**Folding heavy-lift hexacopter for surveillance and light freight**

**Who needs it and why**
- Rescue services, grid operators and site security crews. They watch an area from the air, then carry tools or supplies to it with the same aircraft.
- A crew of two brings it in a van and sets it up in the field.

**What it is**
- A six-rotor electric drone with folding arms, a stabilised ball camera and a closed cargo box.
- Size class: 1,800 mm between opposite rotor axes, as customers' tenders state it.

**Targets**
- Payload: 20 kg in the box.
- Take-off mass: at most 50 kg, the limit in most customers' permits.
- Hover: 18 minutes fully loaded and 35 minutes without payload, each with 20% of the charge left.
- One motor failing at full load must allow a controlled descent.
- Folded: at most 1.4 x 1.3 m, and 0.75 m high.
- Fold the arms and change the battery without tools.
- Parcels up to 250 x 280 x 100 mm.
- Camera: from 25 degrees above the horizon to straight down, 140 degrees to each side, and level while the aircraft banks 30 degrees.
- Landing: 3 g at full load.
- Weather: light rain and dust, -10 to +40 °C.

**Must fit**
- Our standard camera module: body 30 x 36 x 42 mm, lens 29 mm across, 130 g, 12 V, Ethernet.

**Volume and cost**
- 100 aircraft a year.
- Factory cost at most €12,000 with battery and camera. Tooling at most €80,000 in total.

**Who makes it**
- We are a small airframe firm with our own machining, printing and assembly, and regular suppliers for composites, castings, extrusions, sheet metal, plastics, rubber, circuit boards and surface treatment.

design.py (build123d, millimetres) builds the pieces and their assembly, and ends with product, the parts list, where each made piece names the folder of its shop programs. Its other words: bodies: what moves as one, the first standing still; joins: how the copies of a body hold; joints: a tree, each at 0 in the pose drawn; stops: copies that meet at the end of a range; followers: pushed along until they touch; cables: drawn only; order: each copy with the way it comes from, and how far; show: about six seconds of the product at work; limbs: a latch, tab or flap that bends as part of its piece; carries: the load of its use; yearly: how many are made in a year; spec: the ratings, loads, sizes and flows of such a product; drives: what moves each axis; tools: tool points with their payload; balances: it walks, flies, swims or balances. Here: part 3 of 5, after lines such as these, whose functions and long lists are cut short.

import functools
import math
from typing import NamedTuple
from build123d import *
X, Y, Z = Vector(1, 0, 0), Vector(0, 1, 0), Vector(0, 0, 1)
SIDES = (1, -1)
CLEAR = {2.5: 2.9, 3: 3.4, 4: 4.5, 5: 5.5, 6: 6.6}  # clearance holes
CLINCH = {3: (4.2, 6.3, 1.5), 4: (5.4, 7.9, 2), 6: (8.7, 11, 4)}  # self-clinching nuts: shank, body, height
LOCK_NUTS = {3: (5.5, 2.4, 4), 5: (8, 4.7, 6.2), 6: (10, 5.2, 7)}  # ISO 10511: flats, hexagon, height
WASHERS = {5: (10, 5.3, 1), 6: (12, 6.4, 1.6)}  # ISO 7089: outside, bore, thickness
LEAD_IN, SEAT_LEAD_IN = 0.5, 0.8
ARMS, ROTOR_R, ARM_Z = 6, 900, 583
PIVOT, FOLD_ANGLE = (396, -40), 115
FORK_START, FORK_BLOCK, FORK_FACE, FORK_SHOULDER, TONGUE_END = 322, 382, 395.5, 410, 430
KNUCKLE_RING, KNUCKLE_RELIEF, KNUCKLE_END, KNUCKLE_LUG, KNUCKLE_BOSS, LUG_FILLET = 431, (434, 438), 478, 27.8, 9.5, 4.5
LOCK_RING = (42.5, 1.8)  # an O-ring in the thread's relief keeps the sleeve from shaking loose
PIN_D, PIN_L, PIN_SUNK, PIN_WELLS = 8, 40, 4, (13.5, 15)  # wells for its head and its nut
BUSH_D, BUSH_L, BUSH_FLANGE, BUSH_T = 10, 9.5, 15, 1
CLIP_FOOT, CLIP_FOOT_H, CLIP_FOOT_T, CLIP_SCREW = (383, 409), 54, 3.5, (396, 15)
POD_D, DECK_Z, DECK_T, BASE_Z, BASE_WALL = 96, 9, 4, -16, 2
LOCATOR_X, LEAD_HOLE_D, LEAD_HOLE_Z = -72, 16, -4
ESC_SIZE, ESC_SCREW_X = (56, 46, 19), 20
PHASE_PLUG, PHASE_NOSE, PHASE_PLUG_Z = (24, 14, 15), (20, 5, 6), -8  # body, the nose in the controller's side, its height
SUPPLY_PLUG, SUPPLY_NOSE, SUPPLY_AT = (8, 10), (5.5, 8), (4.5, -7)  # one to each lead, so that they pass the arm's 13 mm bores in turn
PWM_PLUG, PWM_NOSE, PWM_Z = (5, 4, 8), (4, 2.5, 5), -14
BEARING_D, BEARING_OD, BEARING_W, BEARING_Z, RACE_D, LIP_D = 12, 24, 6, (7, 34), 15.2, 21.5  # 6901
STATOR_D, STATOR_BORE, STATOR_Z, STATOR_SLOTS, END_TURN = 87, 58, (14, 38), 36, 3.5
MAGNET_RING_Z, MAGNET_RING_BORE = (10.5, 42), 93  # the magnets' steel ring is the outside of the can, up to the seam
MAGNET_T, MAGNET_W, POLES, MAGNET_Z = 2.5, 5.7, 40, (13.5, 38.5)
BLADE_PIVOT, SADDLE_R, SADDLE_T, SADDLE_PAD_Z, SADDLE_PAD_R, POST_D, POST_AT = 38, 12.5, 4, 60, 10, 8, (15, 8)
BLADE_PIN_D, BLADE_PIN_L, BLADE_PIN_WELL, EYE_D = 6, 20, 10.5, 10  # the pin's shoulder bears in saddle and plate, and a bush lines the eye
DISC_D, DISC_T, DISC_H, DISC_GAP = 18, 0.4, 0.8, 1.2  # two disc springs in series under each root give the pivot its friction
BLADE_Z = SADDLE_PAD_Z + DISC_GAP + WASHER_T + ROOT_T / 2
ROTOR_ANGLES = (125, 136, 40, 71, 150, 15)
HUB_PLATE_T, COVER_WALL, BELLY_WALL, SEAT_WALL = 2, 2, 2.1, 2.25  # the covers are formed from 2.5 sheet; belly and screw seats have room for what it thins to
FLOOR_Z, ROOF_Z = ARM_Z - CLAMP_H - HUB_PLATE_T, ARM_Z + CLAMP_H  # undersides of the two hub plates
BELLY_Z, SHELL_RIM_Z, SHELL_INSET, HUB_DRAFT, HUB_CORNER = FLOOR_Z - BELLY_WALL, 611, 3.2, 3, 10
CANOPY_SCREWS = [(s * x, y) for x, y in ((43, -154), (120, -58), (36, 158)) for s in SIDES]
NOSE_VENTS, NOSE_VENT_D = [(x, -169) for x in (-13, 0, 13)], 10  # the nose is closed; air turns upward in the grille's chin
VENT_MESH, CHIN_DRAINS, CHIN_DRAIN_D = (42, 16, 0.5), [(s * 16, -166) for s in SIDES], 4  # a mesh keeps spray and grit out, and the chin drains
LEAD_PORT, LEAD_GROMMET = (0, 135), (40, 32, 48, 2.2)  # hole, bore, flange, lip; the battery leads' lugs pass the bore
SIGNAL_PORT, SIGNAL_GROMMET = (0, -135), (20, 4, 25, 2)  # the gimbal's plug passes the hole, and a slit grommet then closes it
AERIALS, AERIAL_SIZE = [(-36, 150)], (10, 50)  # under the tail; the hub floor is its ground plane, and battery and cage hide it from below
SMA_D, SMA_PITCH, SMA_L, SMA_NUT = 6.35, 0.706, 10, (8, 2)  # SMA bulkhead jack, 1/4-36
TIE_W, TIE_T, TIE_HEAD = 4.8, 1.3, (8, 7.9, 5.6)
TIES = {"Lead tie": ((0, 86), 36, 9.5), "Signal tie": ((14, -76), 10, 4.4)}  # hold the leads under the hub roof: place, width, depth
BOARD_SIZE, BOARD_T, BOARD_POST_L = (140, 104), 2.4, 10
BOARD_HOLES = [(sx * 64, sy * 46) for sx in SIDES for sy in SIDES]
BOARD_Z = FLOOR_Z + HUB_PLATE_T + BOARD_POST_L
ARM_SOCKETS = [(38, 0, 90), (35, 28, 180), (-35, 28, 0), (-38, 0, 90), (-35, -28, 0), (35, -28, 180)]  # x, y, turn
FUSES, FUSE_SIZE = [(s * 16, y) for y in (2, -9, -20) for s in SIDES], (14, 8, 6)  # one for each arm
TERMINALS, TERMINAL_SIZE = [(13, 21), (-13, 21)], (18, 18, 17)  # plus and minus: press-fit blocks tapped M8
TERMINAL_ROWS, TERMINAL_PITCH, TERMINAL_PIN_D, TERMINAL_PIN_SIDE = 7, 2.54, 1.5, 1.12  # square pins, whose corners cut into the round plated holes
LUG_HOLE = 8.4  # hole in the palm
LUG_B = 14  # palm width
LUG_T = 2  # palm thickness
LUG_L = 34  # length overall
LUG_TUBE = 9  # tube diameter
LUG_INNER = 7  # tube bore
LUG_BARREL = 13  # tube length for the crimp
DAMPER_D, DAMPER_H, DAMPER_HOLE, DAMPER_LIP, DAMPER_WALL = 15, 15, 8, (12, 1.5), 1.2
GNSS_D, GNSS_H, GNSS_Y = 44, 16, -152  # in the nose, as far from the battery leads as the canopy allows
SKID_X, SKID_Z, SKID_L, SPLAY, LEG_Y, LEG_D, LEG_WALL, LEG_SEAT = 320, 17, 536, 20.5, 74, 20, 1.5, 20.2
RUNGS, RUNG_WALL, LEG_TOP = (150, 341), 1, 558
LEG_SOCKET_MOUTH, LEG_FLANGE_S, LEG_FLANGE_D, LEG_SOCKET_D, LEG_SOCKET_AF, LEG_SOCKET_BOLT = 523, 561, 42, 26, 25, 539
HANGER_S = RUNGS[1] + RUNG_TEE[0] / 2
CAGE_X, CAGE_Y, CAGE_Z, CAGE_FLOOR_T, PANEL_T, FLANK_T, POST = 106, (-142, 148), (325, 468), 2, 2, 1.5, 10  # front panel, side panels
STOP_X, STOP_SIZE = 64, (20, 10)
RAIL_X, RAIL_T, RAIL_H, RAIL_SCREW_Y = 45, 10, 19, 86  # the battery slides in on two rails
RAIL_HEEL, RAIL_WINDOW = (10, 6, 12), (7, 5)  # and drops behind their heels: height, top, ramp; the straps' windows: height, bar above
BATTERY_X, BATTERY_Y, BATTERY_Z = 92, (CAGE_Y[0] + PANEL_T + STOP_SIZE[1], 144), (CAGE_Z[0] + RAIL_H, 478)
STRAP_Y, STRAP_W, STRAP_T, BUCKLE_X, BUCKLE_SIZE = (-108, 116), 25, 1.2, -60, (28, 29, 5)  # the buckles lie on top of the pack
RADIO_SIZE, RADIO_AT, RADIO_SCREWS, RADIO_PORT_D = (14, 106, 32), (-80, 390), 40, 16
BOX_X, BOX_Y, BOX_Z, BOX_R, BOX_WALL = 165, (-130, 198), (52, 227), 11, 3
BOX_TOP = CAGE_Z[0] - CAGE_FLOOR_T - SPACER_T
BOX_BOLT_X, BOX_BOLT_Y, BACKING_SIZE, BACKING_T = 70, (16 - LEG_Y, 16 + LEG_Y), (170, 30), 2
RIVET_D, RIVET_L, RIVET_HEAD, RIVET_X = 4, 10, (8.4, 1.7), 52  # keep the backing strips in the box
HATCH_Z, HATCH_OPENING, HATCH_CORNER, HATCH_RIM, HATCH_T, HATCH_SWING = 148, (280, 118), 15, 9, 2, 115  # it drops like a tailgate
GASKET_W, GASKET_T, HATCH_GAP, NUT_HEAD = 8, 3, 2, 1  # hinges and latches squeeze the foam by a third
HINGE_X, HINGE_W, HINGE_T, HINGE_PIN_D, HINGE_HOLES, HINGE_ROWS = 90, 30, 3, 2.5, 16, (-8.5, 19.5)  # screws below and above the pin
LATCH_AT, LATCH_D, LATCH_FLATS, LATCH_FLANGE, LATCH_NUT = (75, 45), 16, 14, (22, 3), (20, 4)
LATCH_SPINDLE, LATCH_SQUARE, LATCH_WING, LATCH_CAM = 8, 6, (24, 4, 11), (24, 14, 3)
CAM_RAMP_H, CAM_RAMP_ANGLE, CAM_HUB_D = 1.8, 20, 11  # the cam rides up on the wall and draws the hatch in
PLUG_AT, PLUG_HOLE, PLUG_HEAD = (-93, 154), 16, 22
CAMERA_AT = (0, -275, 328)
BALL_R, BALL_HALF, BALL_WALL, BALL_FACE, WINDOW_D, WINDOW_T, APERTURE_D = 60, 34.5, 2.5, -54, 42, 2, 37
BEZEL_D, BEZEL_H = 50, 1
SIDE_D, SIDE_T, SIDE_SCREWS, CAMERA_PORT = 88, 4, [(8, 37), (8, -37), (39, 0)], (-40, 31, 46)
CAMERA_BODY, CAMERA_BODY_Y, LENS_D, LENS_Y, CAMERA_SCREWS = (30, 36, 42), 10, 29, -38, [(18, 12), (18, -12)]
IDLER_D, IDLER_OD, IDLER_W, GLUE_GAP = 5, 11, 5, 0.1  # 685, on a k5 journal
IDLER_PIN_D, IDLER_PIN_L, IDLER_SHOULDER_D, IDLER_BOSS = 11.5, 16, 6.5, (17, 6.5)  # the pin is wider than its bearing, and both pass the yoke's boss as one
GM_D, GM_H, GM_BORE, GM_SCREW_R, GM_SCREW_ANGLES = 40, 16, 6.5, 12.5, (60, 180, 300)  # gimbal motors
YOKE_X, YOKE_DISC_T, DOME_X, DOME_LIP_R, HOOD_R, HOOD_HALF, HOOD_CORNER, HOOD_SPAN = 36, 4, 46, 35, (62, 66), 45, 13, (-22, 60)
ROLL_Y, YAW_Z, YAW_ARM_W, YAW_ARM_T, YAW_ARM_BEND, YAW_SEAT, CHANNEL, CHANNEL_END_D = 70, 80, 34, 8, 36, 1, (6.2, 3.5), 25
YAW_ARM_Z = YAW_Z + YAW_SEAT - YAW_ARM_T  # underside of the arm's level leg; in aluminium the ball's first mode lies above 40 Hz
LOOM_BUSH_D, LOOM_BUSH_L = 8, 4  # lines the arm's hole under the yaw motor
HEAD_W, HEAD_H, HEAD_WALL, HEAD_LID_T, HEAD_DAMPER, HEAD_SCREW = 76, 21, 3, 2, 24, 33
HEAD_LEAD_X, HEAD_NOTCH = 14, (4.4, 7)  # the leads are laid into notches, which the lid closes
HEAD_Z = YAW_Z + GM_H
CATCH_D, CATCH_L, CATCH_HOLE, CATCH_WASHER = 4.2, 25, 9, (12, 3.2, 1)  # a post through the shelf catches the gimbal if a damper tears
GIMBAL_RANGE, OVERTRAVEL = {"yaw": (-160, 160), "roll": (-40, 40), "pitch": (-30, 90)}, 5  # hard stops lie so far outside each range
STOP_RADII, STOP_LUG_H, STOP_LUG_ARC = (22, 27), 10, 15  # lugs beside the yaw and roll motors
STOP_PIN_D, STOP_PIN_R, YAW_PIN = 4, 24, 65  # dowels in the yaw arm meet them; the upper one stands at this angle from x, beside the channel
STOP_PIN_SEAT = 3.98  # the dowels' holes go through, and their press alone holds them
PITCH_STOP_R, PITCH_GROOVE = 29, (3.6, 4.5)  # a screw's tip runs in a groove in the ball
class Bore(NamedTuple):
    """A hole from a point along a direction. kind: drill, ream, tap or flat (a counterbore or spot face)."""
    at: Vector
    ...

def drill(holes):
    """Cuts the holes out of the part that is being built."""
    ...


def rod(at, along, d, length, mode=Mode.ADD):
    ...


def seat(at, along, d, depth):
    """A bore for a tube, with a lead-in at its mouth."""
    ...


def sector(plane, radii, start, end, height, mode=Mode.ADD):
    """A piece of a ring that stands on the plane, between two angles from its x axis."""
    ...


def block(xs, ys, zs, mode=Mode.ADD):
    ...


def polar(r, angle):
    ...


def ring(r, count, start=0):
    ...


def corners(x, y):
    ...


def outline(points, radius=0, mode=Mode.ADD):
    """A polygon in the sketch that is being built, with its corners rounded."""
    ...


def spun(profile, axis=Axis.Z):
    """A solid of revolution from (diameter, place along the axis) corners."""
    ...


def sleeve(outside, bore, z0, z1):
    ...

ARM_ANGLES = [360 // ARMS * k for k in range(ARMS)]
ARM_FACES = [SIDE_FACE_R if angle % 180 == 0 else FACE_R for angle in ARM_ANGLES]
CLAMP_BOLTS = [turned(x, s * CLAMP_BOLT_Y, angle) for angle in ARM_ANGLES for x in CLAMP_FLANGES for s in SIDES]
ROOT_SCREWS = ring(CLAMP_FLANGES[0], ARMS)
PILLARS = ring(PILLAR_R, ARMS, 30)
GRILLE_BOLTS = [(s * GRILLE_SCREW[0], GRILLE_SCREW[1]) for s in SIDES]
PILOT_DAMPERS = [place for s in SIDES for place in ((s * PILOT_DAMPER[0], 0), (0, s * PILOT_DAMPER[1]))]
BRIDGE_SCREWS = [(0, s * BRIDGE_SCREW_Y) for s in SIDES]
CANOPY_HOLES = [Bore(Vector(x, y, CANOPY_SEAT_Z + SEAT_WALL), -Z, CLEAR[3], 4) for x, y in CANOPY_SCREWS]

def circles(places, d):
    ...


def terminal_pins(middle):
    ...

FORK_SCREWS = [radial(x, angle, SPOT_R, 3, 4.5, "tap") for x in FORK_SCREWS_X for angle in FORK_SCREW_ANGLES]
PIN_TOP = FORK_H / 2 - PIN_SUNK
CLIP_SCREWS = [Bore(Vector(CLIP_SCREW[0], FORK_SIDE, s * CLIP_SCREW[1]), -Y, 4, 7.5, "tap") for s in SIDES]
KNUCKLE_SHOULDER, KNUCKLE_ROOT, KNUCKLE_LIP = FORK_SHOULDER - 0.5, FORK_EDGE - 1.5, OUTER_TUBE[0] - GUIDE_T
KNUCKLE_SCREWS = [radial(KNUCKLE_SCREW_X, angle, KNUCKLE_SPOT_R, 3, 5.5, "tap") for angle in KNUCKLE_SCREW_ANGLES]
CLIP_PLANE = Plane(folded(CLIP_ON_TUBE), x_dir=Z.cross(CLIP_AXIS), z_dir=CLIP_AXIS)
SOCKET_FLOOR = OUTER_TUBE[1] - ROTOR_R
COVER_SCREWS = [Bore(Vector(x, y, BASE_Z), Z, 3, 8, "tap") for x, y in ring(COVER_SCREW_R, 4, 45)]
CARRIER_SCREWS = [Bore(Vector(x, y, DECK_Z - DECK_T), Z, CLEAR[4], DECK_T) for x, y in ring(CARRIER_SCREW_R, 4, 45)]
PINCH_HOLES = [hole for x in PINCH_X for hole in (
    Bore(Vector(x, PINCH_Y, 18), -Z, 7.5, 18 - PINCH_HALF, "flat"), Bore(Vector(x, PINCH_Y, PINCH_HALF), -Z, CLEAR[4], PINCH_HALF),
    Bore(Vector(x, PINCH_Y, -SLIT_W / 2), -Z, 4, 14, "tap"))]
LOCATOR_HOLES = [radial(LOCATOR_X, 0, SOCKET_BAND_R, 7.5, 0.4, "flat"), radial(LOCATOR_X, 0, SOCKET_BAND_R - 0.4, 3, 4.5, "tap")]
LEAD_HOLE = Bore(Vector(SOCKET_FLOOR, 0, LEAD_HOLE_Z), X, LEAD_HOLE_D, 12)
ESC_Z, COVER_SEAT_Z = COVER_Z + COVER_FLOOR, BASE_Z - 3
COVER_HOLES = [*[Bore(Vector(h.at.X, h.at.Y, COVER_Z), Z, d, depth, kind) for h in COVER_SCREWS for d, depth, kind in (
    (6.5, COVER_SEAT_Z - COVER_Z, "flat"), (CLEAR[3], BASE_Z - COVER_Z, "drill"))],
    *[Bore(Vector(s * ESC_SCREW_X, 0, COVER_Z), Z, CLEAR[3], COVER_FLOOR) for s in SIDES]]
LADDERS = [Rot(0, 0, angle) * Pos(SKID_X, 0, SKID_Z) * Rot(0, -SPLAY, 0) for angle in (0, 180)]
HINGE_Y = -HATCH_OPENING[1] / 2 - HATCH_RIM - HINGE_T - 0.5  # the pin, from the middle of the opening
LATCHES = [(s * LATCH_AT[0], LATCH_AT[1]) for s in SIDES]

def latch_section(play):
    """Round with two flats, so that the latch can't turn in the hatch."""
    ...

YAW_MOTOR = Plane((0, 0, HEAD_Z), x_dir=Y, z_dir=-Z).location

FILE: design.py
ROLL_MOTOR = Plane((0, ROLL_Y + GM_H, 0), x_dir=Z, z_dir=-Y).location
PITCH_MOTOR = Plane((YOKE_X, 0, 0), x_dir=Y, z_dir=-X).location
GM_SCREWS = [polar(GM_SCREW_R, angle) for angle in GM_SCREW_ANGLES]
GM_GRIP, GM_WELL_D = 3, 5.5  # plastic under each screw's head, and the well above it


def motor_mount(motor, rotor, reach):
    """Screw holes, counterbores and the cable hole in the piece that bears on a motor's stator or rotor."""
    z, way = (GM_H, 1) if rotor else (0, -1)
    along = motor.z_axis.direction * way
    spot = lambda x, y, lift=0: (motor * Pos(x, y, z + way * lift)).position
    drill([Bore(spot(0, 0), along, GM_BORE, CHANNEL[1]), *[Bore(spot(x, y), along, CLEAR[2.5], GM_GRIP) for x, y in GM_SCREWS],
           *[Bore(spot(x, y, GM_GRIP), along, GM_WELL_D, reach) for x, y in GM_SCREWS]])


HEAD_SCREWS = ring(HEAD_SCREW, 4)
HEAD_TOP = HEAD_Z + HEAD_H
STOP_PIN_ARC = math.degrees(math.asin(STOP_PIN_D / 2 / STOP_PIN_R))
YAW_LUG = 2 * (180 - GIMBAL_RANGE["yaw"][1] - OVERTRAVEL - STOP_PIN_ARC)
ROLL_PIN = 90 - STOP_LUG_ARC / 2 - GIMBAL_RANGE["roll"][1] - OVERTRAVEL - STOP_PIN_ARC  # from above


def make_gimbal_head():
    with BuildPart() as head:
        with BuildSketch(Plane.XY.offset(HEAD_Z)):
            RectangleRounded(HEAD_W, HEAD_W, 10)
        extrude(amount=HEAD_H)
        chamfer(head.faces().sort_by(Axis.Z)[0].edges(), 2)
        with BuildSketch(Plane.XY.offset(HEAD_Z + GM_GRIP)):
            RectangleRounded(HEAD_W - 2 * HEAD_WALL, HEAD_W - 2 * HEAD_WALL, 7)
            circles(HEAD_SCREWS, 8)
        extrude(amount=HEAD_H, mode=Mode.SUBTRACT)
        motor_mount(YAW_MOTOR, False, 1)
        drill([Bore(Vector(0, GM_SCREW_R, HEAD_Z), Z, 5, GM_GRIP)])  # for the motor's lead
        drill([Bore(Vector(x, y, HEAD_TOP), -Z, 2.3, 10) for x, y in HEAD_SCREWS])
        with BuildSketch(Plane.XZ.offset(-HEAD_W / 2)):
            with Locations(*[(s * HEAD_LEAD_X, HEAD_TOP) for s in SIDES]):
                SlotCenterToCenter(2 * HEAD_NOTCH[1], HEAD_NOTCH[0], rotation=90)
        extrude(amount=HEAD_WALL, mode=Mode.SUBTRACT)
        sector(Plane.XY.offset(HEAD_Z - STOP_LUG_H), STOP_RADII, YAW_PIN + 180 - YAW_LUG / 2, YAW_PIN + 180 + YAW_LUG / 2, STOP_LUG_H)
    return head.part


def make_gimbal_lid():
    with BuildPart() as lid:
        with BuildSketch():
            RectangleRounded(HEAD_W, HEAD_W, 10)
            circles(corners(HEAD_DAMPER, HEAD_DAMPER), DAMPER_HOLE)
            circles(HEAD_SCREWS, CLEAR[3])
            circles([(0, 0)], CATCH_D)
        extrude(amount=HEAD_LID_T)
    return lid.part


def elbow(depth):
    """The yaw arm's side view, from its inner face to the given depth."""
    y, z, r = ROLL_Y + GM_H, YAW_ARM_Z, YAW_ARM_BEND
    with BuildSketch(Plane.YZ) as side:
        with BuildLine():
            inner = CenterArc((y - r, z - r), r, 0, 90)
            outer = CenterArc((y - r, z - r), r + depth, 0, 90)
            Polyline(inner @ 0, (y, 0), (y + depth, 0), outer @ 0)
            Polyline(inner @ 1, (0, z), (0, z + depth), outer @ 1)
        make_face()
    return side.sketch


YAW_ARM_TOP, YAW_ARM_BACK = YAW_ARM_Z + YAW_ARM_T, ROLL_Y + GM_H + YAW_ARM_T
CHANNEL_ENDS = [(0, YAW_ARM_Z + CHANNEL[1] - CHANNEL_END_D / 2), (ROLL_Y + GM_H + CHANNEL[1] - CHANNEL_END_D / 2, 0)]
STOP_PIN_HOLES = [Bore(Vector(*polar(STOP_PIN_R, YAW_PIN), YAW_ARM_TOP), -Z, STOP_PIN_SEAT, YAW_ARM_T, "ream"),
                  *[Bore(Vector(x, YAW_ARM_BACK, z), -Y, STOP_PIN_SEAT, YAW_ARM_T, "ream") for z, x in (polar(STOP_PIN_R, s * ROLL_PIN) for s in SIDES)]]
YAW_PAD_HOLES = [Bore(Z * YAW_Z, -Z, LOOM_BUSH_D, YAW_ARM_T - YAW_SEAT, "ream"),
                 *[Bore((YAW_MOTOR * Pos(x, y, GM_H)).position, -Z, CLEAR[2.5], YAW_ARM_T - YAW_SEAT) for x, y in GM_SCREWS]]
ROLL_PAD_HOLES = [Bore((ROLL_MOTOR * Pos(x, y, -YAW_ARM_T)).position, -Y, *size) for size, places in (
    ((GM_BORE, YAW_ARM_T), [(0, 0)]), ((GM_WELL_D, YAW_ARM_T - GM_GRIP, "flat"), GM_SCREWS), ((CLEAR[2.5], YAW_ARM_T), GM_SCREWS)) for x, y in places]


def make_yaw_arm():
    with BuildPart() as arm:
        extrude(elbow(YAW_ARM_T), amount=YAW_ARM_W / 2, both=True)
        rod(Z * YAW_ARM_Z, Z, YAW_ARM_W, YAW_ARM_T)
        rod(Y * YAW_ARM_BACK, -Y, YAW_ARM_W, YAW_ARM_T)
        rod(Z * YAW_Z, Z, GM_D + 0.2, YAW_SEAT, Mode.SUBTRACT)
        extrude(elbow(CHANNEL[1]), amount=CHANNEL[0] / 2, both=True, mode=Mode.SUBTRACT)
        for y, z in CHANNEL_ENDS:
            rod((-CHANNEL[0] / 2, y, z), X, CHANNEL_END_D, CHANNEL[0], Mode.SUBTRACT)
        drill(YAW_PAD_HOLES + ROLL_PAD_HOLES + STOP_PIN_HOLES)
    return arm.part


def sphere_slice(r, x0, x1):
    """The part of a ball about the x axis between two planes."""
    with BuildPart() as part:
        with BuildSketch():
            Circle(r)
            outline([(x0, 0), (x1, 0), (x1, 2 * r), (x0, 2 * r)], mode=Mode.INTERSECT)
        revolve(axis=Axis.X)
    return part.part


def make_yoke():
    start = Plane(origin=(0, 0, 0), x_dir=X, z_dir=X.cross(Vector(0, *polar(1, HOOD_SPAN[0]))))
    with BuildPart() as yoke:
        with BuildSketch(start) as hood:
            outline([(-HOOD_HALF, DOME_LIP_R + 1), (HOOD_HALF, DOME_LIP_R + 1), (HOOD_HALF, HOOD_R[1]), (-HOOD_HALF, HOOD_R[1])])
            fillet(hood.vertices().group_by(Axis.Y)[-1], HOOD_CORNER)
            outline([(-YOKE_X, 0), (YOKE_X, 0), (YOKE_X, HOOD_R[0]), (-YOKE_X, HOOD_R[0])], 8, Mode.SUBTRACT)
        revolve(axis=Axis.X, revolution_arc=HOOD_SPAN[1] - HOOD_SPAN[0])
        for s in SIDES:  # the cheeks continue the ball
            add(sphere_slice(BALL_R, *sorted((s * YOKE_X, s * DOME_X))))
            rod(X * s * (YOKE_X + YOKE_DISC_T), X * s, 2 * DOME_LIP_R, DOME_X, Mode.SUBTRACT)
        rod(Y * (HOOD_R[0] + 0.5), Y, GM_D, ROLL_Y - HOOD_R[0] - 0.5)
        with BuildSketch() as spine:  # a rib over the cable channel
            outline([(-HOOD_HALF - 1, 40), (-HOOD_HALF - 1, HOOD_R[1] + 2), (HOOD_HALF + 1, HOOD_R[1] + 2), (HOOD_HALF + 1, 40)])
            fillet(spine.vertices().group_by(Axis.Y)[-1], HOOD_CORNER + 1)
            outline([(-YOKE_X - 1, 0), (YOKE_X + 1, 0), (YOKE_X + 1, HOOD_R[0] + 1), (-YOKE_X - 1, HOOD_R[0] + 1)], 8, Mode.SUBTRACT)
        extrude(amount=CHANNEL[0], both=True)
        with BuildSketch() as channel:
            outline([(-3, -3), (YOKE_X + CHANNEL[1], -3), (YOKE_X + CHANNEL[1], HOOD_R[0] + CHANNEL[1]), (-3, HOOD_R[0] + CHANNEL[1])])
            fillet(channel.vertices().group_by(Axis.Y)[-1].sort_by(Axis.X)[-1], 11)
        extrude(amount=CHANNEL[0] / 2, both=True, mode=Mode.SUBTRACT)
        rod(X * (YOKE_X + YOKE_DISC_T - 0.2), X, 14, 1.5)
        block((YOKE_X + YOKE_DISC_T - 0.2, YOKE_X + YOKE_DISC_T + 1.3), (0, DOME_LIP_R + 1), (-4, 4))
        rod(X * -YOKE_X, -X, *IDLER_BOSS)
        seat(X * -(YOKE_X + IDLER_BOSS[1]), X, IDLER_PIN_D + GLUE_GAP, IDLER_BOSS[1])
        rod(Y * ROLL_Y, -Y, GM_BORE, 10, Mode.SUBTRACT)
        for s in SIDES:  # posts that meet the yaw arm's dowels
            sector(Plane(ROLL_MOTOR).offset(GM_H - STOP_LUG_H), STOP_RADII, s * 90 - STOP_LUG_ARC / 2, s * 90 + STOP_LUG_ARC / 2, STOP_LUG_H + ROLL_Y - HOOD_R[1] - 1)
        rod((YOKE_X, -PITCH_STOP_R, 0), X, 2.3, YOKE_DISC_T, Mode.SUBTRACT)
        motor_mount(ROLL_MOTOR, True, 10)
        z, x = GM_SCREWS[0]  # this screw's well opens into the cable channel
        block((x - GM_WELL_D / 2, x + GM_WELL_D / 2), (HOOD_R[0] - 1, HOOD_R[0] + CHANNEL[1]), (0, z), Mode.SUBTRACT)
        motor_mount(PITCH_MOTOR, False, 4)
    return yoke.part


IDLER_NECK_END = IDLER_W + YOKE_X - BALL_HALF
IDLER_PIN_SKIN = [(IDLER_D - 1, 0), (IDLER_D, LEAD_IN), (IDLER_D, IDLER_W), (IDLER_SHOULDER_D, IDLER_W), (IDLER_SHOULDER_D, IDLER_NECK_END),
                  (IDLER_PIN_D - 1, IDLER_NECK_END), (IDLER_PIN_D, IDLER_NECK_END + LEAD_IN), (IDLER_PIN_D, IDLER_PIN_L)]


def make_idler_pin():
    """A stub axle: the journal, a shoulder for the inner ring alone, and the body that is bonded in the yoke."""
    return spun([(0, 0), *IDLER_PIN_SKIN, (0, IDLER_PIN_L)])


def make_yoke_dome():
    with BuildPart() as dome:
        add(sphere_slice(BALL_R, DOME_X, BALL_R + 1))
        rod(X * DOME_X, -X, 2 * DOME_LIP_R - 0.3, 3)
        add(sphere_slice(BALL_R - 2, DOME_X + 2, BALL_R), mode=Mode.SUBTRACT)
        rod(X * (DOME_X + 2), -X, 2 * math.sqrt((BALL_R - 2) ** 2 - (DOME_X + 2) ** 2), 6, Mode.SUBTRACT)
    return dome.part


BALL_SEAT = SIDE_T - BALL_HALF


def make_camera_ball():
    rotor = YOKE_X - GM_H
    with BuildPart() as ball:
        add(sphere_slice(BALL_R, -BALL_HALF, BALL_HALF))
        add(sphere_slice(BALL_R - BALL_WALL, BALL_SEAT + 3, BALL_HALF - BALL_WALL), mode=Mode.SUBTRACT)
        rod(Y * BALL_FACE, Y, WINDOW_D + 8, WINDOW_T + 2)
        block((-BALL_R, BALL_R), (BALL_FACE, -BALL_R), (-BALL_R, BALL_R), Mode.SUBTRACT)
        rod(Y * BALL_FACE, -Y, BEZEL_D, BEZEL_H)
        rod(Y * (BALL_FACE - BEZEL_H), Y, WINDOW_D + 0.3, BEZEL_H + WINDOW_T + 0.5, Mode.SUBTRACT)
        rod(Y * BALL_FACE, Y, APERTURE_D, 10, Mode.SUBTRACT)
        rod(X * BALL_HALF, -X, GM_D + 3 + 2 * BALL_WALL, BALL_HALF - rotor + GM_GRIP)  # well for the pitch motor
        rod(X * BALL_HALF, -X, GM_D + 3, BALL_HALF - rotor, Mode.SUBTRACT)
        up, down = GIMBAL_RANGE["pitch"]
        for wall, mode in ((2, Mode.ADD), (0, Mode.SUBTRACT)):  # the pitch stop's groove
            with BuildSketch(Plane.YZ.offset(BALL_HALF)):
                with BuildLine():
                    way = CenterArc((0, 0), PITCH_STOP_R, 180 - down - OVERTRAVEL, down - up + 2 * OVERTRAVEL)
                SlotArc(way, PITCH_GROOVE[0] + 2 * wall)
            extrude(amount=-PITCH_GROOVE[1] - wall, mode=mode)
        motor_mount(PITCH_MOTOR, True, 1)
        for y, z in SIDE_SCREWS:
            rod((BALL_SEAT, y, z), X, 6.5, 8)
        rod(X * -BALL_HALF, X, SIDE_D + 0.4, SIDE_T, Mode.SUBTRACT)
        block((-BALL_HALF, BALL_SEAT + 3), CAMERA_PORT[:2], (-CAMERA_PORT[2] / 2, CAMERA_PORT[2] / 2), Mode.SUBTRACT)
        drill([Bore(Vector(BALL_SEAT, y, z), X, 1.7, 8) for y, z in SIDE_SCREWS])
    return ball.part

def make_ball_side():
    face = -CAMERA_BODY[0] / 2
    with BuildPart() as side:
        rod(X * -BALL_HALF, X, SIDE_D, SIDE_T)
        rod(X * BALL_SEAT, X, IDLER_OD + 7, 4)
        for y, z in CAMERA_SCREWS:
            rod((BALL_SEAT, y, z), X, 10, face - BALL_SEAT)
            drill([Bore(Vector(-BALL_HALF, y, z), X, CLEAR[2.5], BALL_HALF), Bore(Vector(-BALL_HALF, y, z), X, 5.5, BALL_HALF + face - GM_GRIP)])
        drill([Bore(X * -BALL_HALF, X, IDLER_OD + GLUE_GAP, IDLER_W), Bore(X * -BALL_HALF, X, IDLER_OD - 2, 10)])
        drill([Bore(Vector(-BALL_HALF, y, z), X, d, depth) for y, z in SIDE_SCREWS for d, depth in ((2.6, SIDE_T), (5, 2))])
    return side.part


# ---------------------------------------------------------------- bought parts

HEADS = {"ISO4762": {2.5: (4.5, 2.5, 2), 3: (5.5, 3, 2.5), 4: (7, 4, 3)},
         "ISO7380": {2.5: (4.7, 1.4, 1.5), 3: (5.7, 1.65, 2), 4: (7.6, 2.2, 2.5), 5: (9.5, 2.75, 3), 6: (10.5, 3.3, 4), 8: (14, 4.4, 5)}}  # head, height, key


def hex_socket(z, key, depth):
    face = Face(Wire.make_polygon([Vector(x, y, z) for x, y in ring(key / math.sqrt(3), 6)]))
    add(Solid.extrude(face, -Z * depth), mode=Mode.SUBTRACT)


@functools.cache
def make_screw(name):
    standard, size = name.split(" M")
    d, length = (float(v) for v in size.split("x"))
    head, height, key = HEADS[standard][d]
    top = [(head, 0.9 * height), (0.9 * head, height)] if standard == "ISO4762" else [(head, 0.15 * height), (0.85 * head, 0.55 * height), (0.55 * head, height)]
    with BuildPart() as screw:
        add(spun([(0, -length), (0.77 * d, -length), (d, 0.12 * d - length), (d, 0), (head, 0), *top, (0, height)]))
        hex_socket(height, key, 0.55 * height)
    return screw.part


def make_tapping_screw(d, length):
    with BuildPart() as screw:
        add(spun([(0, -length), (0.2 * d, -length), (d, 0.8 * d - length), (d, 0), (1.9 * d, 0), (1.9 * d, 0.48 * d), (1.25 * d, 0.83 * d), (0, 0.83 * d)]))
        for a, b in ((0.45, 0.1), (0.1, 0.45)):
            block((-a * d, a * d), (-b * d, b * d), (0.4 * d, d), Mode.SUBTRACT)
    return screw.part


SHOULDER_SCREWS = {PIN_D: (PIN_L, 6, 11, 4.58, 2.6, 13, 5.5, 4), BLADE_PIN_D: (BLADE_PIN_L, 5, 9.5, 3.86, 2.4, 10, 4.5, 3)}  # ISO 7379


def make_shoulder_screw(d):
    length, m, thread, neck, neck_l, head, height, key = SHOULDER_SCREWS[d]
    top = length + height
    with BuildPart() as screw:
        add(spun([(0, -thread), (m - 1, -thread), (m, 0.5 - thread), (m, -neck_l), (neck, -neck_l), (neck, 0), (d - 0.02, 0), (d - 0.02, length),
                  (head, length), (head, top - 0.5), (head - 1, top), (0, top)]))
        hex_socket(top, key, 0.55 * height)
    return screw.part


M3_FLATS = LOCK_NUTS[3][0]


def standoff_taps(length):
    return [Bore(Vector(), Z, 3, min(length / 2, 8)), Bore(Z * length, -Z, 3, min(length / 2, 8))]


def make_standoff(length):
    with BuildPart() as standoff:
        rod(Vector(), Z, 1.18 * M3_FLATS, length)
        chamfer(standoff.edges().filter_by(GeomType.CIRCLE), 0.08 * M3_FLATS)
        with BuildSketch():
            RegularPolygon(M3_FLATS / 2, 6, major_radius=False, rotation=30)
        extrude(amount=length, mode=Mode.INTERSECT)
        drill(standoff_taps(length))
    return standoff.part


def make_lock_nut(m):
    flats, hexagon, height = LOCK_NUTS[m]
    with BuildPart() as nut:
        with BuildSketch():
            RegularPolygon(flats / 2, 6, major_radius=False)
            Circle(m / 2, mode=Mode.SUBTRACT)
        extrude(amount=hexagon)
        add(spun([(m, hexagon), (0.94 * flats, hexagon), (0.8 * flats, height), (m, height)]))
    return nut.part


def make_washer(outside, bore, thickness):
    return sleeve(outside, bore, 0, thickness)


def make_clinch_nut(m):
    shank, body, height = CLINCH[m]
    return spun([(m, -0.9), (shank, -0.9), (shank, 0), (body, 0), (body, height), (m, height)])


def make_dowel(d, length):
    return spun([(0, 0), (0.8 * d, 0), (d, 0.1 * d), (d, length - 0.1 * d), (0.8 * d, length), (0, length)])


def make_bush():
    return spun([(PIN_D, BUSH_T - BUSH_L), (BUSH_D - 0.9, BUSH_T - BUSH_L), (BUSH_D, BUSH_T - BUSH_L + 0.8), (BUSH_D, 0), (BUSH_FLANGE, 0), (BUSH_FLANGE, BUSH_T), (PIN_D, BUSH_T)])


def make_bearing_rings(bore, outside, width):
    race = bore + 0.32 * (outside - bore)
    return sleeve(race, bore, 0, width), spun([(outside - 0.3 * (outside - bore), 0), (outside, 0), (outside, width), (outside - 0.3 * (outside - bore), width),
                                               (outside - 0.3 * (outside - bore), width - 0.3), (race + 0.1, width - 0.3), (race + 0.1, 0.3), (outside - 0.3 * (outside - bore), 0.3)])


def make_stator():
    """Laminations with a coil on each tooth."""
    z0, z1 = STATOR_Z
    yoke_r, tip_r = STATOR_BORE / 2 + 3, STATOR_D / 2 - 1.2
    with BuildPart() as stator:
        add([sleeve(2 * yoke_r, STATOR_BORE, z0, z1), sleeve(STATOR_D, 2 * tip_r, z0, z1)])
        with BuildSketch(Plane.XY.offset(z0 - END_TURN)):
            with PolarLocations(0, STATOR_SLOTS):
                outline([(yoke_r - 0.3, -2.3), (tip_r + 0.2, -3.2), (tip_r + 0.2, 3.2), (yoke_r - 0.3, 2.3)])
        extrude(amount=z1 - z0 + 2 * END_TURN)
    return stator.part


def make_magnet_ring():
    z0, z1 = MAGNET_RING_Z
    with BuildPart() as magnets:
        add(spun([(MAGNET_RING_BORE, z0), (POD_D - 1, z0), (POD_D, z0 + LEAD_IN), (POD_D, z1 - LEAD_IN), (POD_D - 1, z1), (MAGNET_RING_BORE, z1)]))
        with BuildSketch(Plane.XY.offset(MAGNET_Z[0])):
            with PolarLocations((MAGNET_RING_BORE - MAGNET_T) / 2 + 0.1, POLES):
                Rectangle(MAGNET_T + 0.2, MAGNET_W)
        extrude(amount=MAGNET_Z[1] - MAGNET_Z[0])
    return magnets.part


def cased(size, radius, holes=()):
    """An electronic unit in its case, standing on z = 0."""
    with BuildPart() as unit:
        with BuildSketch():
            RectangleRounded(*size[:2], radius)
        extrude(amount=size[2])
        chamfer(unit.faces().sort_by(Axis.Z)[-1].edges(), min(1.5, radius / 2))
        for hole in holes:
            rod(hole.at, hole.along, hole.d, hole.depth, Mode.SUBTRACT)
    return unit.part


ON_FACE = (Align.CENTER, Align.CENTER, Align.MIN)
ESC_TAPS = [Bore(X * s * ESC_SCREW_X, Z, 3, 6) for s in SIDES]
RADIO_TAPS = [Bore(X * s * RADIO_SCREWS, Z, 3, 6) for s in SIDES]
TERMINAL_TAP = Bore(Z * TERMINAL_SIZE[2], -Z, 8, 14)
STATOR_TAPS = [Bore(Vector(x, y), Z, 2.5, 4) for x, y in GM_SCREWS]
ROTOR_TAPS = [Bore(Vector(x, y, GM_H), -Z, 2.5, 4) for x, y in GM_SCREWS]
CAMERA_TAPS = [Bore(Vector(-CAMERA_BODY[0] / 2, y, z), X, 2.5, 4) for y, z in CAMERA_SCREWS]


def tapped(shape, holes):
    with BuildPart() as part:
        add(shape)
        drill(holes)
    return part.part


def make_speed_controller():
    (w, depth, h), side, z = PHASE_NOSE, ESC_SIZE[1] / 2, PHASE_PLUG_Z - ESC_Z
    with BuildPart() as controller:
        add(cased(ESC_SIZE, 6, ESC_TAPS))
        block((-w / 2, w / 2), (side - depth, side), (z - h / 2, z + h / 2), Mode.SUBTRACT)
        for s in SIDES:
            rod((-ESC_SIZE[0] / 2, s * SUPPLY_AT[0], SUPPLY_AT[1] - ESC_Z), X, *SUPPLY_NOSE, Mode.SUBTRACT)
        with Locations(Plane((-ESC_SIZE[0] / 2, 0, PWM_Z - ESC_Z), x_dir=Y, z_dir=X)):
            Box(*PWM_NOSE, align=ON_FACE, mode=Mode.SUBTRACT)
    return controller.part


def make_supply_plug():
    """Origin on the controller's end; the lead enters at +z."""
    (d, length), (pin, depth) = SUPPLY_PLUG, SUPPLY_NOSE
    return spun([(0, -depth), (pin - 1, -depth), (pin + 0.02, LEAD_IN - depth), (pin + 0.02, 0), (d, 0), (d, length - 1), (d - 2, length), (0, length)])


def make_pwm_plug():
    (w, h, depth) = PWM_NOSE
    with BuildPart() as plug:
        Box(*PWM_PLUG, align=ON_FACE)
        block((-w / 2, w / 2), (-h / 2 - 0.02, h / 2 + 0.02), (0, -depth))  # a firm push into its socket
    return plug.part


def make_aerial():
    """Origin on the face that bears under the hub floor; the jack points to +z."""
    d, length = AERIAL_SIZE
    return spun([(0, SMA_L), (SMA_D - 0.8, SMA_L), (SMA_D, SMA_L - 0.4), (SMA_D, 0), (d, 0), (d, -12), (d - 2, -16), (d - 3, 1.5 - length), (d - 6, -length), (0, -length)])


def make_phase_plug():
    """Origin on the controller's side; the leads enter its +x end."""
    (w, depth, h), (length, width, height) = PHASE_NOSE, PHASE_PLUG
    with BuildPart() as plug:
        block((-length / 2, length / 2), (0, width), (-h / 2 - 0.5, height - h / 2 - 0.5))
        chamfer(plug.faces().sort_by(Axis.Y)[-1].edges(), 1)
        block((-w / 2, w / 2), (-depth, 0), (-h / 2 - 0.02, h / 2 + 0.02))  # a firm push into its socket
    return plug.part


def make_board_terminal():
    with BuildPart() as terminal:
        add(cased(TERMINAL_SIZE, 1, [TERMINAL_TAP]))
        with Locations(*terminal_pins((0, 0))):
            Box(TERMINAL_PIN_SIDE, TERMINAL_PIN_SIDE, BOARD_T + 1, align=(Align.CENTER, Align.CENTER, Align.MAX))
    return terminal.part


def make_battery_lug():
    end = LUG_L - LUG_B / 2
    with BuildPart() as lug:
        with BuildSketch():
            Circle(LUG_B / 2)
            with Locations((LUG_B / 4, 0)):
                Rectangle(LUG_B / 2 + 0.2, LUG_B)
            Circle(LUG_HOLE / 2, mode=Mode.SUBTRACT)
        extrude(amount=LUG_T)
        with BuildSketch(Plane.YZ.offset(LUG_B / 2)):  # the flat palm opens into the tube
            with Locations((0, LUG_T / 2)):
                RectangleRounded(LUG_B, LUG_T, 0.2 * LUG_T)
        with BuildSketch(Plane.YZ.offset(end - LUG_BARREL)):
            with Locations((0, LUG_TUBE / 2)):
                RectangleRounded(LUG_TUBE, LUG_TUBE, LUG_TUBE / 2 - 0.02)  # as good as round
        loft()
        with BuildSketch(Plane.YZ.offset(end - LUG_BARREL)):
            with Locations((0, LUG_TUBE / 2)):
                Circle(LUG_TUBE / 2)
        extrude(amount=LUG_BARREL)
        with BuildSketch(Plane.YZ.offset(end)):
            with Locations((0, LUG_TUBE / 2)):
                Circle(LUG_INNER / 2)
        extrude(amount=-LUG_BARREL, mode=Mode.SUBTRACT)
        with Locations((end - LUG_BARREL + 1.3, 0, LUG_TUBE)):
            Cylinder(0.8, LUG_TUBE, mode=Mode.SUBTRACT)  # to see that the wire is home
    return lug.part


def make_damper():
    """A hollow ball between two plates, with a neck and a lip through each."""
    r, neck, (lip, lip_t), end = DAMPER_D / 2, DAMPER_HOLE, DAMPER_LIP, DAMPER_H / 2 + HUB_PLATE_T
    half = [(lip, DAMPER_H / 2 - 1), (lip, DAMPER_H / 2), (neck, DAMPER_H / 2), (neck, end), (lip, end), (lip - 2, end + lip_t), (0, end + lip_t)]
    with BuildPart() as damper:
        Sphere(r - 0.3)
        for s in SIDES:
            add(spun([(0, s * (DAMPER_H / 2 - 2)), (lip - 2, s * (DAMPER_H / 2 - 2)), *[(d, s * z) for d, z in half]]))
        Sphere(r - 0.3 - DAMPER_WALL, mode=Mode.SUBTRACT)
        Cylinder(neck / 4, 2 * (end + lip_t), mode=Mode.SUBTRACT)
    return damper.part


def make_gimbal_stator():
    return tapped(spun([(9, 0), (GM_D, 0), (GM_D, 5), (33, 5), (33, 11), (9, 11)]), STATOR_TAPS)


def make_gimbal_rotor():
    return tapped(spun([(GM_BORE, 0.5), (8.94, 0.5), (8.94, 11.05), (14, 11.05), (14, 11.5), (34, 11.5), (34, 5.5), (GM_D, 5.5), (GM_D, GM_H), (GM_BORE, GM_H)]), ROTOR_TAPS)


def make_camera():
    w, length, h = CAMERA_BODY
    with BuildPart() as camera:
        with Locations((0, CAMERA_BODY_Y, 0)):
            Box(w, length, h)
        chamfer(camera.edges(), 1.5)
        rod(Y * LENS_Y, Y, LENS_D, CAMERA_BODY_Y - LENS_Y)
        rod(Y * LENS_Y, Y, LENS_D - 5, 2, Mode.SUBTRACT)
        drill(CAMERA_TAPS)
    return camera.part


BATTERY_SOCKET = Vector(50, BATTERY_Y[1], BATTERY_Z[1] - 26)


def make_battery():
    with BuildPart() as battery:
        block((-BATTERY_X, BATTERY_X), BATTERY_Y, BATTERY_Z)
        chamfer(battery.edges(), 4)
        for y in range(BATTERY_Y[0] + 46, BATTERY_Y[1] - 50, 34):  # stiffening grooves in the lid
            block((24 - BATTERY_X, BATTERY_X - 24), (y, y + 12), (BATTERY_Z[1] - 1.5, BATTERY_Z[1]), Mode.SUBTRACT)
        with BuildSketch(Plane.XY.offset(BATTERY_Z[0] + 60)):  # handle
            with Locations((0, BATTERY_Y[1])):
                RectangleRounded(120, 64, 14)
                RectangleRounded(100, 48, 8, mode=Mode.SUBTRACT)
        extrude(amount=16)
        block((BATTERY_SOCKET.X - 15, BATTERY_SOCKET.X + 15), (BATTERY_Y[1] - 12, BATTERY_Y[1]), (BATTERY_SOCKET.Z - 8, BATTERY_SOCKET.Z + 8), Mode.SUBTRACT)
    return battery.part


def make_battery_plug():
    with BuildPart() as plug:
        block((-15, 15), (-12, 2), (-8.02, 8.02))  # a firm push into its socket
        block((-17, 17), (0, 26), (-10, 10))
        chamfer(plug.faces().sort_by(Axis.Y)[-1].edges(), 2)
    return plug.part


def make_strap():
    """Round the pack and through the windows of both rails."""
    rail, window = RAIL_X + RAIL_T / 2, BATTERY_Z[0] - RAIL_WINDOW[1]
    half = [(rail + 0.5, window), (BATTERY_X - 4, BATTERY_Z[0]), (BATTERY_X, BATTERY_Z[0] + 4), (BATTERY_X, BATTERY_Z[1] - 4), (BATTERY_X - 4, BATTERY_Z[1])]
    inside = half + [(-x, z) for x, z in half[::-1]]
    with BuildPart() as strap:
        with BuildSketch(Plane.XZ):
            outline(inside)
            offset(amount=STRAP_T)
            outline(inside, mode=Mode.SUBTRACT)
        extrude(amount=STRAP_W / 2, both=True)
        with Locations((BUCKLE_X, 0, BATTERY_Z[1] + STRAP_T)):
            Box(*BUCKLE_SIZE, align=(Align.CENTER, Align.CENTER, Align.MIN))
    return strap.part


def grommet(hole, bore, flange, lip, panel=HUB_PLATE_T):
    half = [(bore, lip), (flange - 2, lip), (flange, lip - 1), (flange, 0), (hole, 0)]
    return spun(half + [(d, -panel - z) for d, z in half[::-1]])


def make_tie(name):
    """Drawn closed through two slots, with its head on the plate."""
    _, width, depth = TIES[name]
    with BuildPart() as tie:
        for grow, mode in ((TIE_T, Mode.ADD), (0, Mode.SUBTRACT)):
            block((-width / 2 - grow, width / 2 + grow), (-TIE_W / 2, TIE_W / 2), (grow, -HUB_PLATE_T - depth - grow), mode)
        Box(*TIE_HEAD, align=(Align.CENTER, Align.CENTER, Align.MIN))
    return tie.part


def make_lock_ring():
    bore, cord = LOCK_RING
    return Solid.make_torus((bore + cord) / 2, cord / 2)


def make_disc_spring():
    """Drawn halfway between free and fitted, so that its rim reaches into what it presses."""
    bore = BLADE_PIN_D + 0.2
    return spun([(DISC_D, 0), (DISC_D, DISC_T), (bore, DISC_H), (bore, DISC_H - DISC_T)])


def make_battery_stop():
    d, h = STOP_SIZE
    return spun([(0, 0), (d, 0), (0.84 * d, -h), (0, -h)])


def make_lead_bush():
    d, barb = LEAD_HOLE_D, SOCKET_FLOOR + POD_D / 2 - BASE_WALL - 0.9
    with BuildPart() as bush:
        add(spun([(d - 2.4, 1.5), (d + 3, 1.5), (d + 3, 0), (d - 0.1, 0), (d - 0.1, barb), (d + 0.9, barb), (d - 1, barb - 2.5), (d - 2.4, barb - 2.5)]))
        for a, b in ((d, 1), (1, d)):  # four fingers
            block((-a, a), (-b, b), (-1.5, barb - 3), Mode.SUBTRACT)
    return bush.part


def make_box_plug():
    return spun([(0, 2), (PLUG_HEAD - 2, 2), (PLUG_HEAD, 1), (PLUG_HEAD, 0), (PLUG_HOLE, 0), (PLUG_HOLE, -BOX_WALL), (PLUG_HOLE + 1.4, -BOX_WALL),
                 (PLUG_HOLE - 2, -BOX_WALL - 3), (0, -BOX_WALL - 3)])


def make_rivet_nut():
    """Drawn as sold, before its neck is folded; its far end is closed."""
    return spun([(4.7, NUT_HEAD), (9, NUT_HEAD), (9, 0), (6, 0), (6, -14.6), (5.2, -15), (0, -15), (0, -13.5), (4, -13.5), (4, -5.5), (4.7, -5.5)])


def make_blind_rivet():
    """Drawn as sold, before its tail is swollen, without the mandrel's stem."""
    head, crown = RIVET_HEAD
    return spun([(0, -RIVET_L), (RIVET_D, -RIVET_L), (RIVET_D, 0), (head, 0), (head, 0.35 * crown), (0.6 * head, crown), (2.4, crown), (2.4, 0.5), (0, 0.5)])


def make_hinge_leaf(moving):
    """The pin lies along x, y runs up and z outward; the wall's leaf lies one thickness lower, and has the stop."""
    t, half, middle, row = HINGE_T, HINGE_W / 2, HINGE_W / 4, HINGE_ROWS[moving]
    root, lean = t / math.sin(math.radians(HATCH_SWING)), t * math.tan(math.radians(HATCH_SWING - 90))
    with BuildPart() as leaf:
        if moving:
            block((-half, half), (root, row + 5), (0, t))
            block((-middle, middle), (0, root), (0, t))
            rod(X * -middle, X, 2 * t, 2 * middle)
            rod(X * -middle, X, HINGE_PIN_D + 0.1, 2 * middle, Mode.SUBTRACT)
        else:
            block((-half, half), (row - 5, -root), (-t, 0))
            for s in SIDES:
                block((s * (middle + 0.1), s * half), (-root, 0), (-t, 0))
                rod(X * s * half, X * -s, 2 * t, half - middle - 0.1)
            rod(X * -half, X, HINGE_PIN_D, HINGE_W)
            with BuildSketch(Plane.YZ):
                outline([(-root, 0), (-root - lean, t), (row, t), (row - 4, 0)])
            extrude(amount=3.5, both=True)
        drill([Bore(Vector(s * HINGE_HOLES / 2, row, t), -Z, CLEAR[4], 2 * t) for s in SIDES])
    return leaf.part


# A latch has its origin on the hatch's outer face; locked, its cam points up
LATCH_GRIP = HATCH_T + HATCH_GAP + BOX_WALL
LATCH_TAP = Bore(Z * (0.2 - LATCH_GRIP - LATCH_CAM[2]), Z, 4, 8)


def make_latch_body():
    d, h = LATCH_FLANGE
    with BuildPart() as body:
        extrude(latch_section(0), amount=0.1 - LATCH_GRIP)
        rod(Vector(), Z, d, h)
        rod(Z * h, -Z, LATCH_SPINDLE + 0.1, h + LATCH_GRIP, Mode.SUBTRACT)
        sector(Plane.XY.offset(h / 2), (6, 9.5), -STOP_LUG_ARC, 90 + STOP_LUG_ARC, h, Mode.SUBTRACT)  # a quarter turn
    return body.part


def make_latch_wing():
    (d, h), (length, width, height) = LATCH_FLANGE, LATCH_WING
    with BuildPart() as wing:
        rod(Z * (h + 0.05), Z, d - 2, 2)
        block((-width / 2, width / 2), (-length / 2, length / 2), (h + 1, h + height))
        fillet(wing.faces().sort_by(Axis.Z)[-1].edges().filter_by(Axis.X), 5)
        rod(Z * -LATCH_GRIP, Z, LATCH_SPINDLE, LATCH_GRIP + h + 1)
        block((-LATCH_SQUARE / 2, LATCH_SQUARE / 2), (-LATCH_SQUARE / 2, LATCH_SQUARE / 2), (LATCH_TAP.at.Z, -LATCH_GRIP))
        sector(Plane.XY.offset(h / 2 + 0.2), (6.2, 9.3), -STOP_LUG_ARC, STOP_LUG_ARC, h / 2)
        drill([LATCH_TAP])
    return wing.part


def make_thin_nut(d, flats, height):
    with BuildPart() as nut:
        with BuildSketch():
            RegularPolygon(flats / 2, 6, major_radius=False)
            Circle(d / 2, mode=Mode.SUBTRACT)
        extrude(amount=height)
    return nut.part


def make_vent_mesh():
    with BuildPart() as mesh:
        with BuildSketch():
            RectangleRounded(*VENT_MESH[:2], 3)
        extrude(amount=VENT_MESH[2])
    return mesh.part


def make_latch_cam():
    reach, width, t = LATCH_CAM
    with BuildPart() as cam:
        with BuildSketch(Plane.XY.offset(-LATCH_GRIP - t)):
            with Locations((0, (reach - width / 2) / 2)):
                SlotCenterToCenter(reach - width / 2, width, rotation=90)
        extrude(amount=t - CAM_RAMP_H)
        extrude(cam.faces().sort_by(Axis.Z)[-1], amount=CAM_RAMP_H, taper=90 - CAM_RAMP_ANGLE)
        rod(Z * -LATCH_GRIP, -Z, CAM_HUB_D, t)
        block((-LATCH_SQUARE / 2, LATCH_SQUARE / 2), (-LATCH_SQUARE / 2, LATCH_SQUARE / 2), (-LATCH_GRIP, -LATCH_GRIP - t), Mode.SUBTRACT)
    return cam.part


# ---------------------------------------------------------------- where the copies lie

def facing(at, up, x=None):
    """A place whose z points up from the face that it stands on."""
    return Plane(Vector(at), x_dir=x, z_dir=up).location


def screwed(holes, grip=0):
    """Places of screws that go into the holes, through a grip of that thickness."""
    return [facing(hole.at - hole.along * grip, -hole.along) for hole in holes]


def level(points, z, up=Z):
    return [facing((x, y, z), up) for x, y in points]


def each(frames, places=(Location(),)):
    return [frame * place for frame in frames for place in places]


def motor_screws(motor, rotor):
    return each([motor], level(GM_SCREWS, GM_H + GM_GRIP) if rotor else level(GM_SCREWS, -GM_GRIP, -Z))


ARM_FRAMES = [Pos(0, 0, ARM_Z) * Rot(0, 0, angle) for angle in ARM_ANGLES]
PODS = each(ARM_FRAMES, [Pos(ROTOR_R, 0, 0)])
ROTORS = [pod * Rot(0, 0, heading - angle) for pod, heading, angle in zip(PODS, ROTOR_ANGLES, ARM_ANGLES)]
BLADE_PLACES = [Rot(0, 0, angle) * Pos(BLADE_PIVOT, 0, BLADE_Z) for angle in (0, 180)]
LEG_FRAMES = each(LADDERS, [Pos(0, s * LEG_Y, 0) for s in SIDES])
FOOT_TEES = each(LADDERS, [facing((0, s * LEG_Y, 0), X, Y) for s in SIDES])
RUNG_TEES = each(LADDERS, [facing((0, s * LEG_Y, z), X, Z * s) for z in RUNGS for s in SIDES])
HANGERS = each(LEG_FRAMES, [Pos(0, 0, HANGER_S)])
GIMBAL = Pos(*CAMERA_AT)
HATCH = facing((0, BOX_Y[1], HATCH_Z), Y, -X)
HINGES = each([HATCH], [Pos(s * HINGE_X, HINGE_Y, HATCH_GAP + HATCH_T) for s in SIDES])
LATCH_FRAMES = each([HATCH], [Pos(x, y, HATCH_GAP + HATCH_T) for x, y in LATCHES])
PIVOTS = each(ROTORS, [Pos(s * BLADE_PIVOT, 0, 0) for s in SIDES])
FLOOR_TOP, ROOF_TOP, CAGE_BOTTOM = FLOOR_Z + HUB_PLATE_T, ROOF_Z + HUB_PLATE_T, CAGE_Z[0] - CAGE_FLOOR_T
BRIDGE_TOP = ROOF_TOP + HUB_PLATE_T
PILOT_Z, BOARD_TOP = BRIDGE_TOP + DAMPER_H, BOARD_Z + BOARD_T
LUG_Z = BOARD_TOP + TERMINAL_SIZE[2]
BACKING_Z = BOX_TOP - BOX_WALL - BACKING_T
HEAD_DAMPERS = corners(HEAD_DAMPER, HEAD_DAMPER)
SOCKET_GRIP = LEG_SOCKET_AF / 2

PLACES = {
    "Canopy": [Location()], "Hub shell": [Location()], "Nose grille": [Location()],
    "Hub floor": [Pos(0, 0, FLOOR_Z)], "Hub roof": [Pos(0, 0, ROOF_Z)],
    "Root clamp": ARM_FRAMES, "Root screw": level(ROOT_SCREWS, ROOF_TOP),
    "Clamp bolt": level(CLAMP_BOLTS, ROOF_TOP), "Clamp nut": level(CLAMP_BOLTS, FLOOR_Z, -Z),
    "Arm collar": [frame * facing((r - SHELL_INSET, 0, 0), X) for frame, r in zip(ARM_FRAMES, ARM_FACES)],
    "Pillar": level(PILLARS, FLOOR_TOP), "Belly screw": level(PILLARS + BOARD_HOLES, FLOOR_Z, -Z), "Pillar screw": level(PILLARS, ROOF_TOP),
    "Grille screw": level(GRILLE_BOLTS, BELLY_Z - 4, -Z), "Grille nut": level(GRILLE_BOLTS, FLOOR_TOP),
    "Canopy post": level(CANOPY_SCREWS, ROOF_TOP), "Post screw": level(CANOPY_SCREWS, ROOF_Z, -Z), "Canopy screw": screwed(CANOPY_HOLES),
    "Lead grommet": level([LEAD_PORT], FLOOR_TOP), "Signal grommet": level([SIGNAL_PORT], FLOOR_TOP),
    "Vent mesh": level(NOSE_VENTS[1:2], FLOOR_TOP), "Aerial": level(AERIALS, FLOOR_Z), "Aerial nut": level(AERIALS, FLOOR_TOP),
    "Pilot bridge": [Pos(0, 0, ROOF_TOP)], "Bridge screw": level(BRIDGE_SCREWS, BRIDGE_TOP), "Bridge nut": level(BRIDGE_SCREWS, ROOF_Z, -Z),
    "Lead tie": [Pos(*TIES["Lead tie"][0], ROOF_TOP)], "Signal tie": [Pos(*TIES["Signal tie"][0], ROOF_TOP)],
    "Board post": level(BOARD_HOLES, FLOOR_TOP), "Power board": [Pos(0, 0, BOARD_Z)], "Board screw": level(BOARD_HOLES, BOARD_TOP),
    "Arm plug": [Pos(x, y, BOARD_TOP) * Rot(0, 0, turn) for x, y, turn in ARM_SOCKETS],
    "Arm fuse": [Pos(x, y, BOARD_TOP) for x, y in FUSES],
    "Board terminal": [Pos(x, y, BOARD_TOP) for x, y in TERMINALS], "Battery lug": [Pos(x, y, LUG_Z) * Rot(0, 0, 90) for x, y in TERMINALS], "Terminal screw": level(TERMINALS, LUG_Z + LUG_T),
    "Pilot damper": level(PILOT_DAMPERS, BRIDGE_TOP + DAMPER_H / 2), "Gimbal damper": each([GIMBAL], level(HEAD_DAMPERS, HEAD_TOP + HEAD_LID_T + DAMPER_H / 2)),
    "Pilot tray": [Pos(0, 0, PILOT_Z)], "Flight controller": [Pos(0, 0, PILOT_Z + HUB_PLATE_T)], "Satellite receiver": [Pos(0, GNSS_Y, ROOF_TOP)],

    "Inner tube": ARM_FRAMES, "Fold fork": ARM_FRAMES, "Fork screw": each(ARM_FRAMES, screwed(FORK_SCREWS)),
    "Stowing clip": each(ARM_FRAMES, [CLIP_PLANE.location]), "Clip screw": each(ARM_FRAMES, screwed(CLIP_SCREWS, CLIP_FOOT_T)),
    "Fold pin": each(ARM_FRAMES, [Pos(*PIVOT, PIN_TOP - PIN_L)]), "Fold washer": each(ARM_FRAMES, level([PIVOT], PIN_TOP - PIN_L, -Z)),
    "Fold nut": each(ARM_FRAMES, level([PIVOT], PIN_TOP - PIN_L - WASHERS[6][2], -Z)), "Fold grommet": each(ARM_FRAMES, [facing((FORK_FACE, 0, 0), X)]),
    "Lead guide": each(ARM_FRAMES, [facing((KNUCKLE_LIP, 0, 0), X)]), "Knuckle screw": each(ARM_FRAMES, screwed(KNUCKLE_SCREWS)),
    "Fold bush": each(ARM_FRAMES, [facing((*PIVOT, s * KNUCKLE_LUG / 2), Z * s) for s in SIDES]),
    "Fold knuckle": ARM_FRAMES, "Lock ring": each(ARM_FRAMES, [facing((sum(KNUCKLE_RELIEF) / 2, 0, 0), X)]), "Lock sleeve": ARM_FRAMES, "Outer tube": ARM_FRAMES,

    "Motor base": PODS, "Pinch screw": each(PODS, screwed(PINCH_HOLES[1::3])), "Locating screw": each(PODS, screwed(LOCATOR_HOLES[1:])),
    "Lead bush": each(PODS, screwed([LEAD_HOLE])), "Pod cover": PODS, "Cover screw": each(PODS, screwed(COVER_SCREWS, BASE_Z - COVER_SEAT_Z)),

    "Speed controller": each(PODS, [Pos(0, 0, ESC_Z)]), "Controller screw": each(PODS, screwed(COVER_HOLES[-2:])),
    "Phase plug": each(PODS, [Pos(0, ESC_SIZE[1] / 2, PHASE_PLUG_Z)]), "PWM plug": each(PODS, [facing((-ESC_SIZE[0] / 2, 0, PWM_Z), -X, Y)]),
    "Supply plug": each(PODS, [facing((-ESC_SIZE[0] / 2, s * SUPPLY_AT[0], SUPPLY_AT[1]), -X) for s in SIDES]),
    "Stator carrier": PODS, "Carrier screw": each(PODS, screwed(CARRIER_SCREWS)), "Stator": PODS,
    "Bearing outer ring": each(PODS, [Pos(0, 0, z) for z in BEARING_Z]), "Bearing inner ring": each(ROTORS, [Pos(0, 0, z) for z in BEARING_Z]),
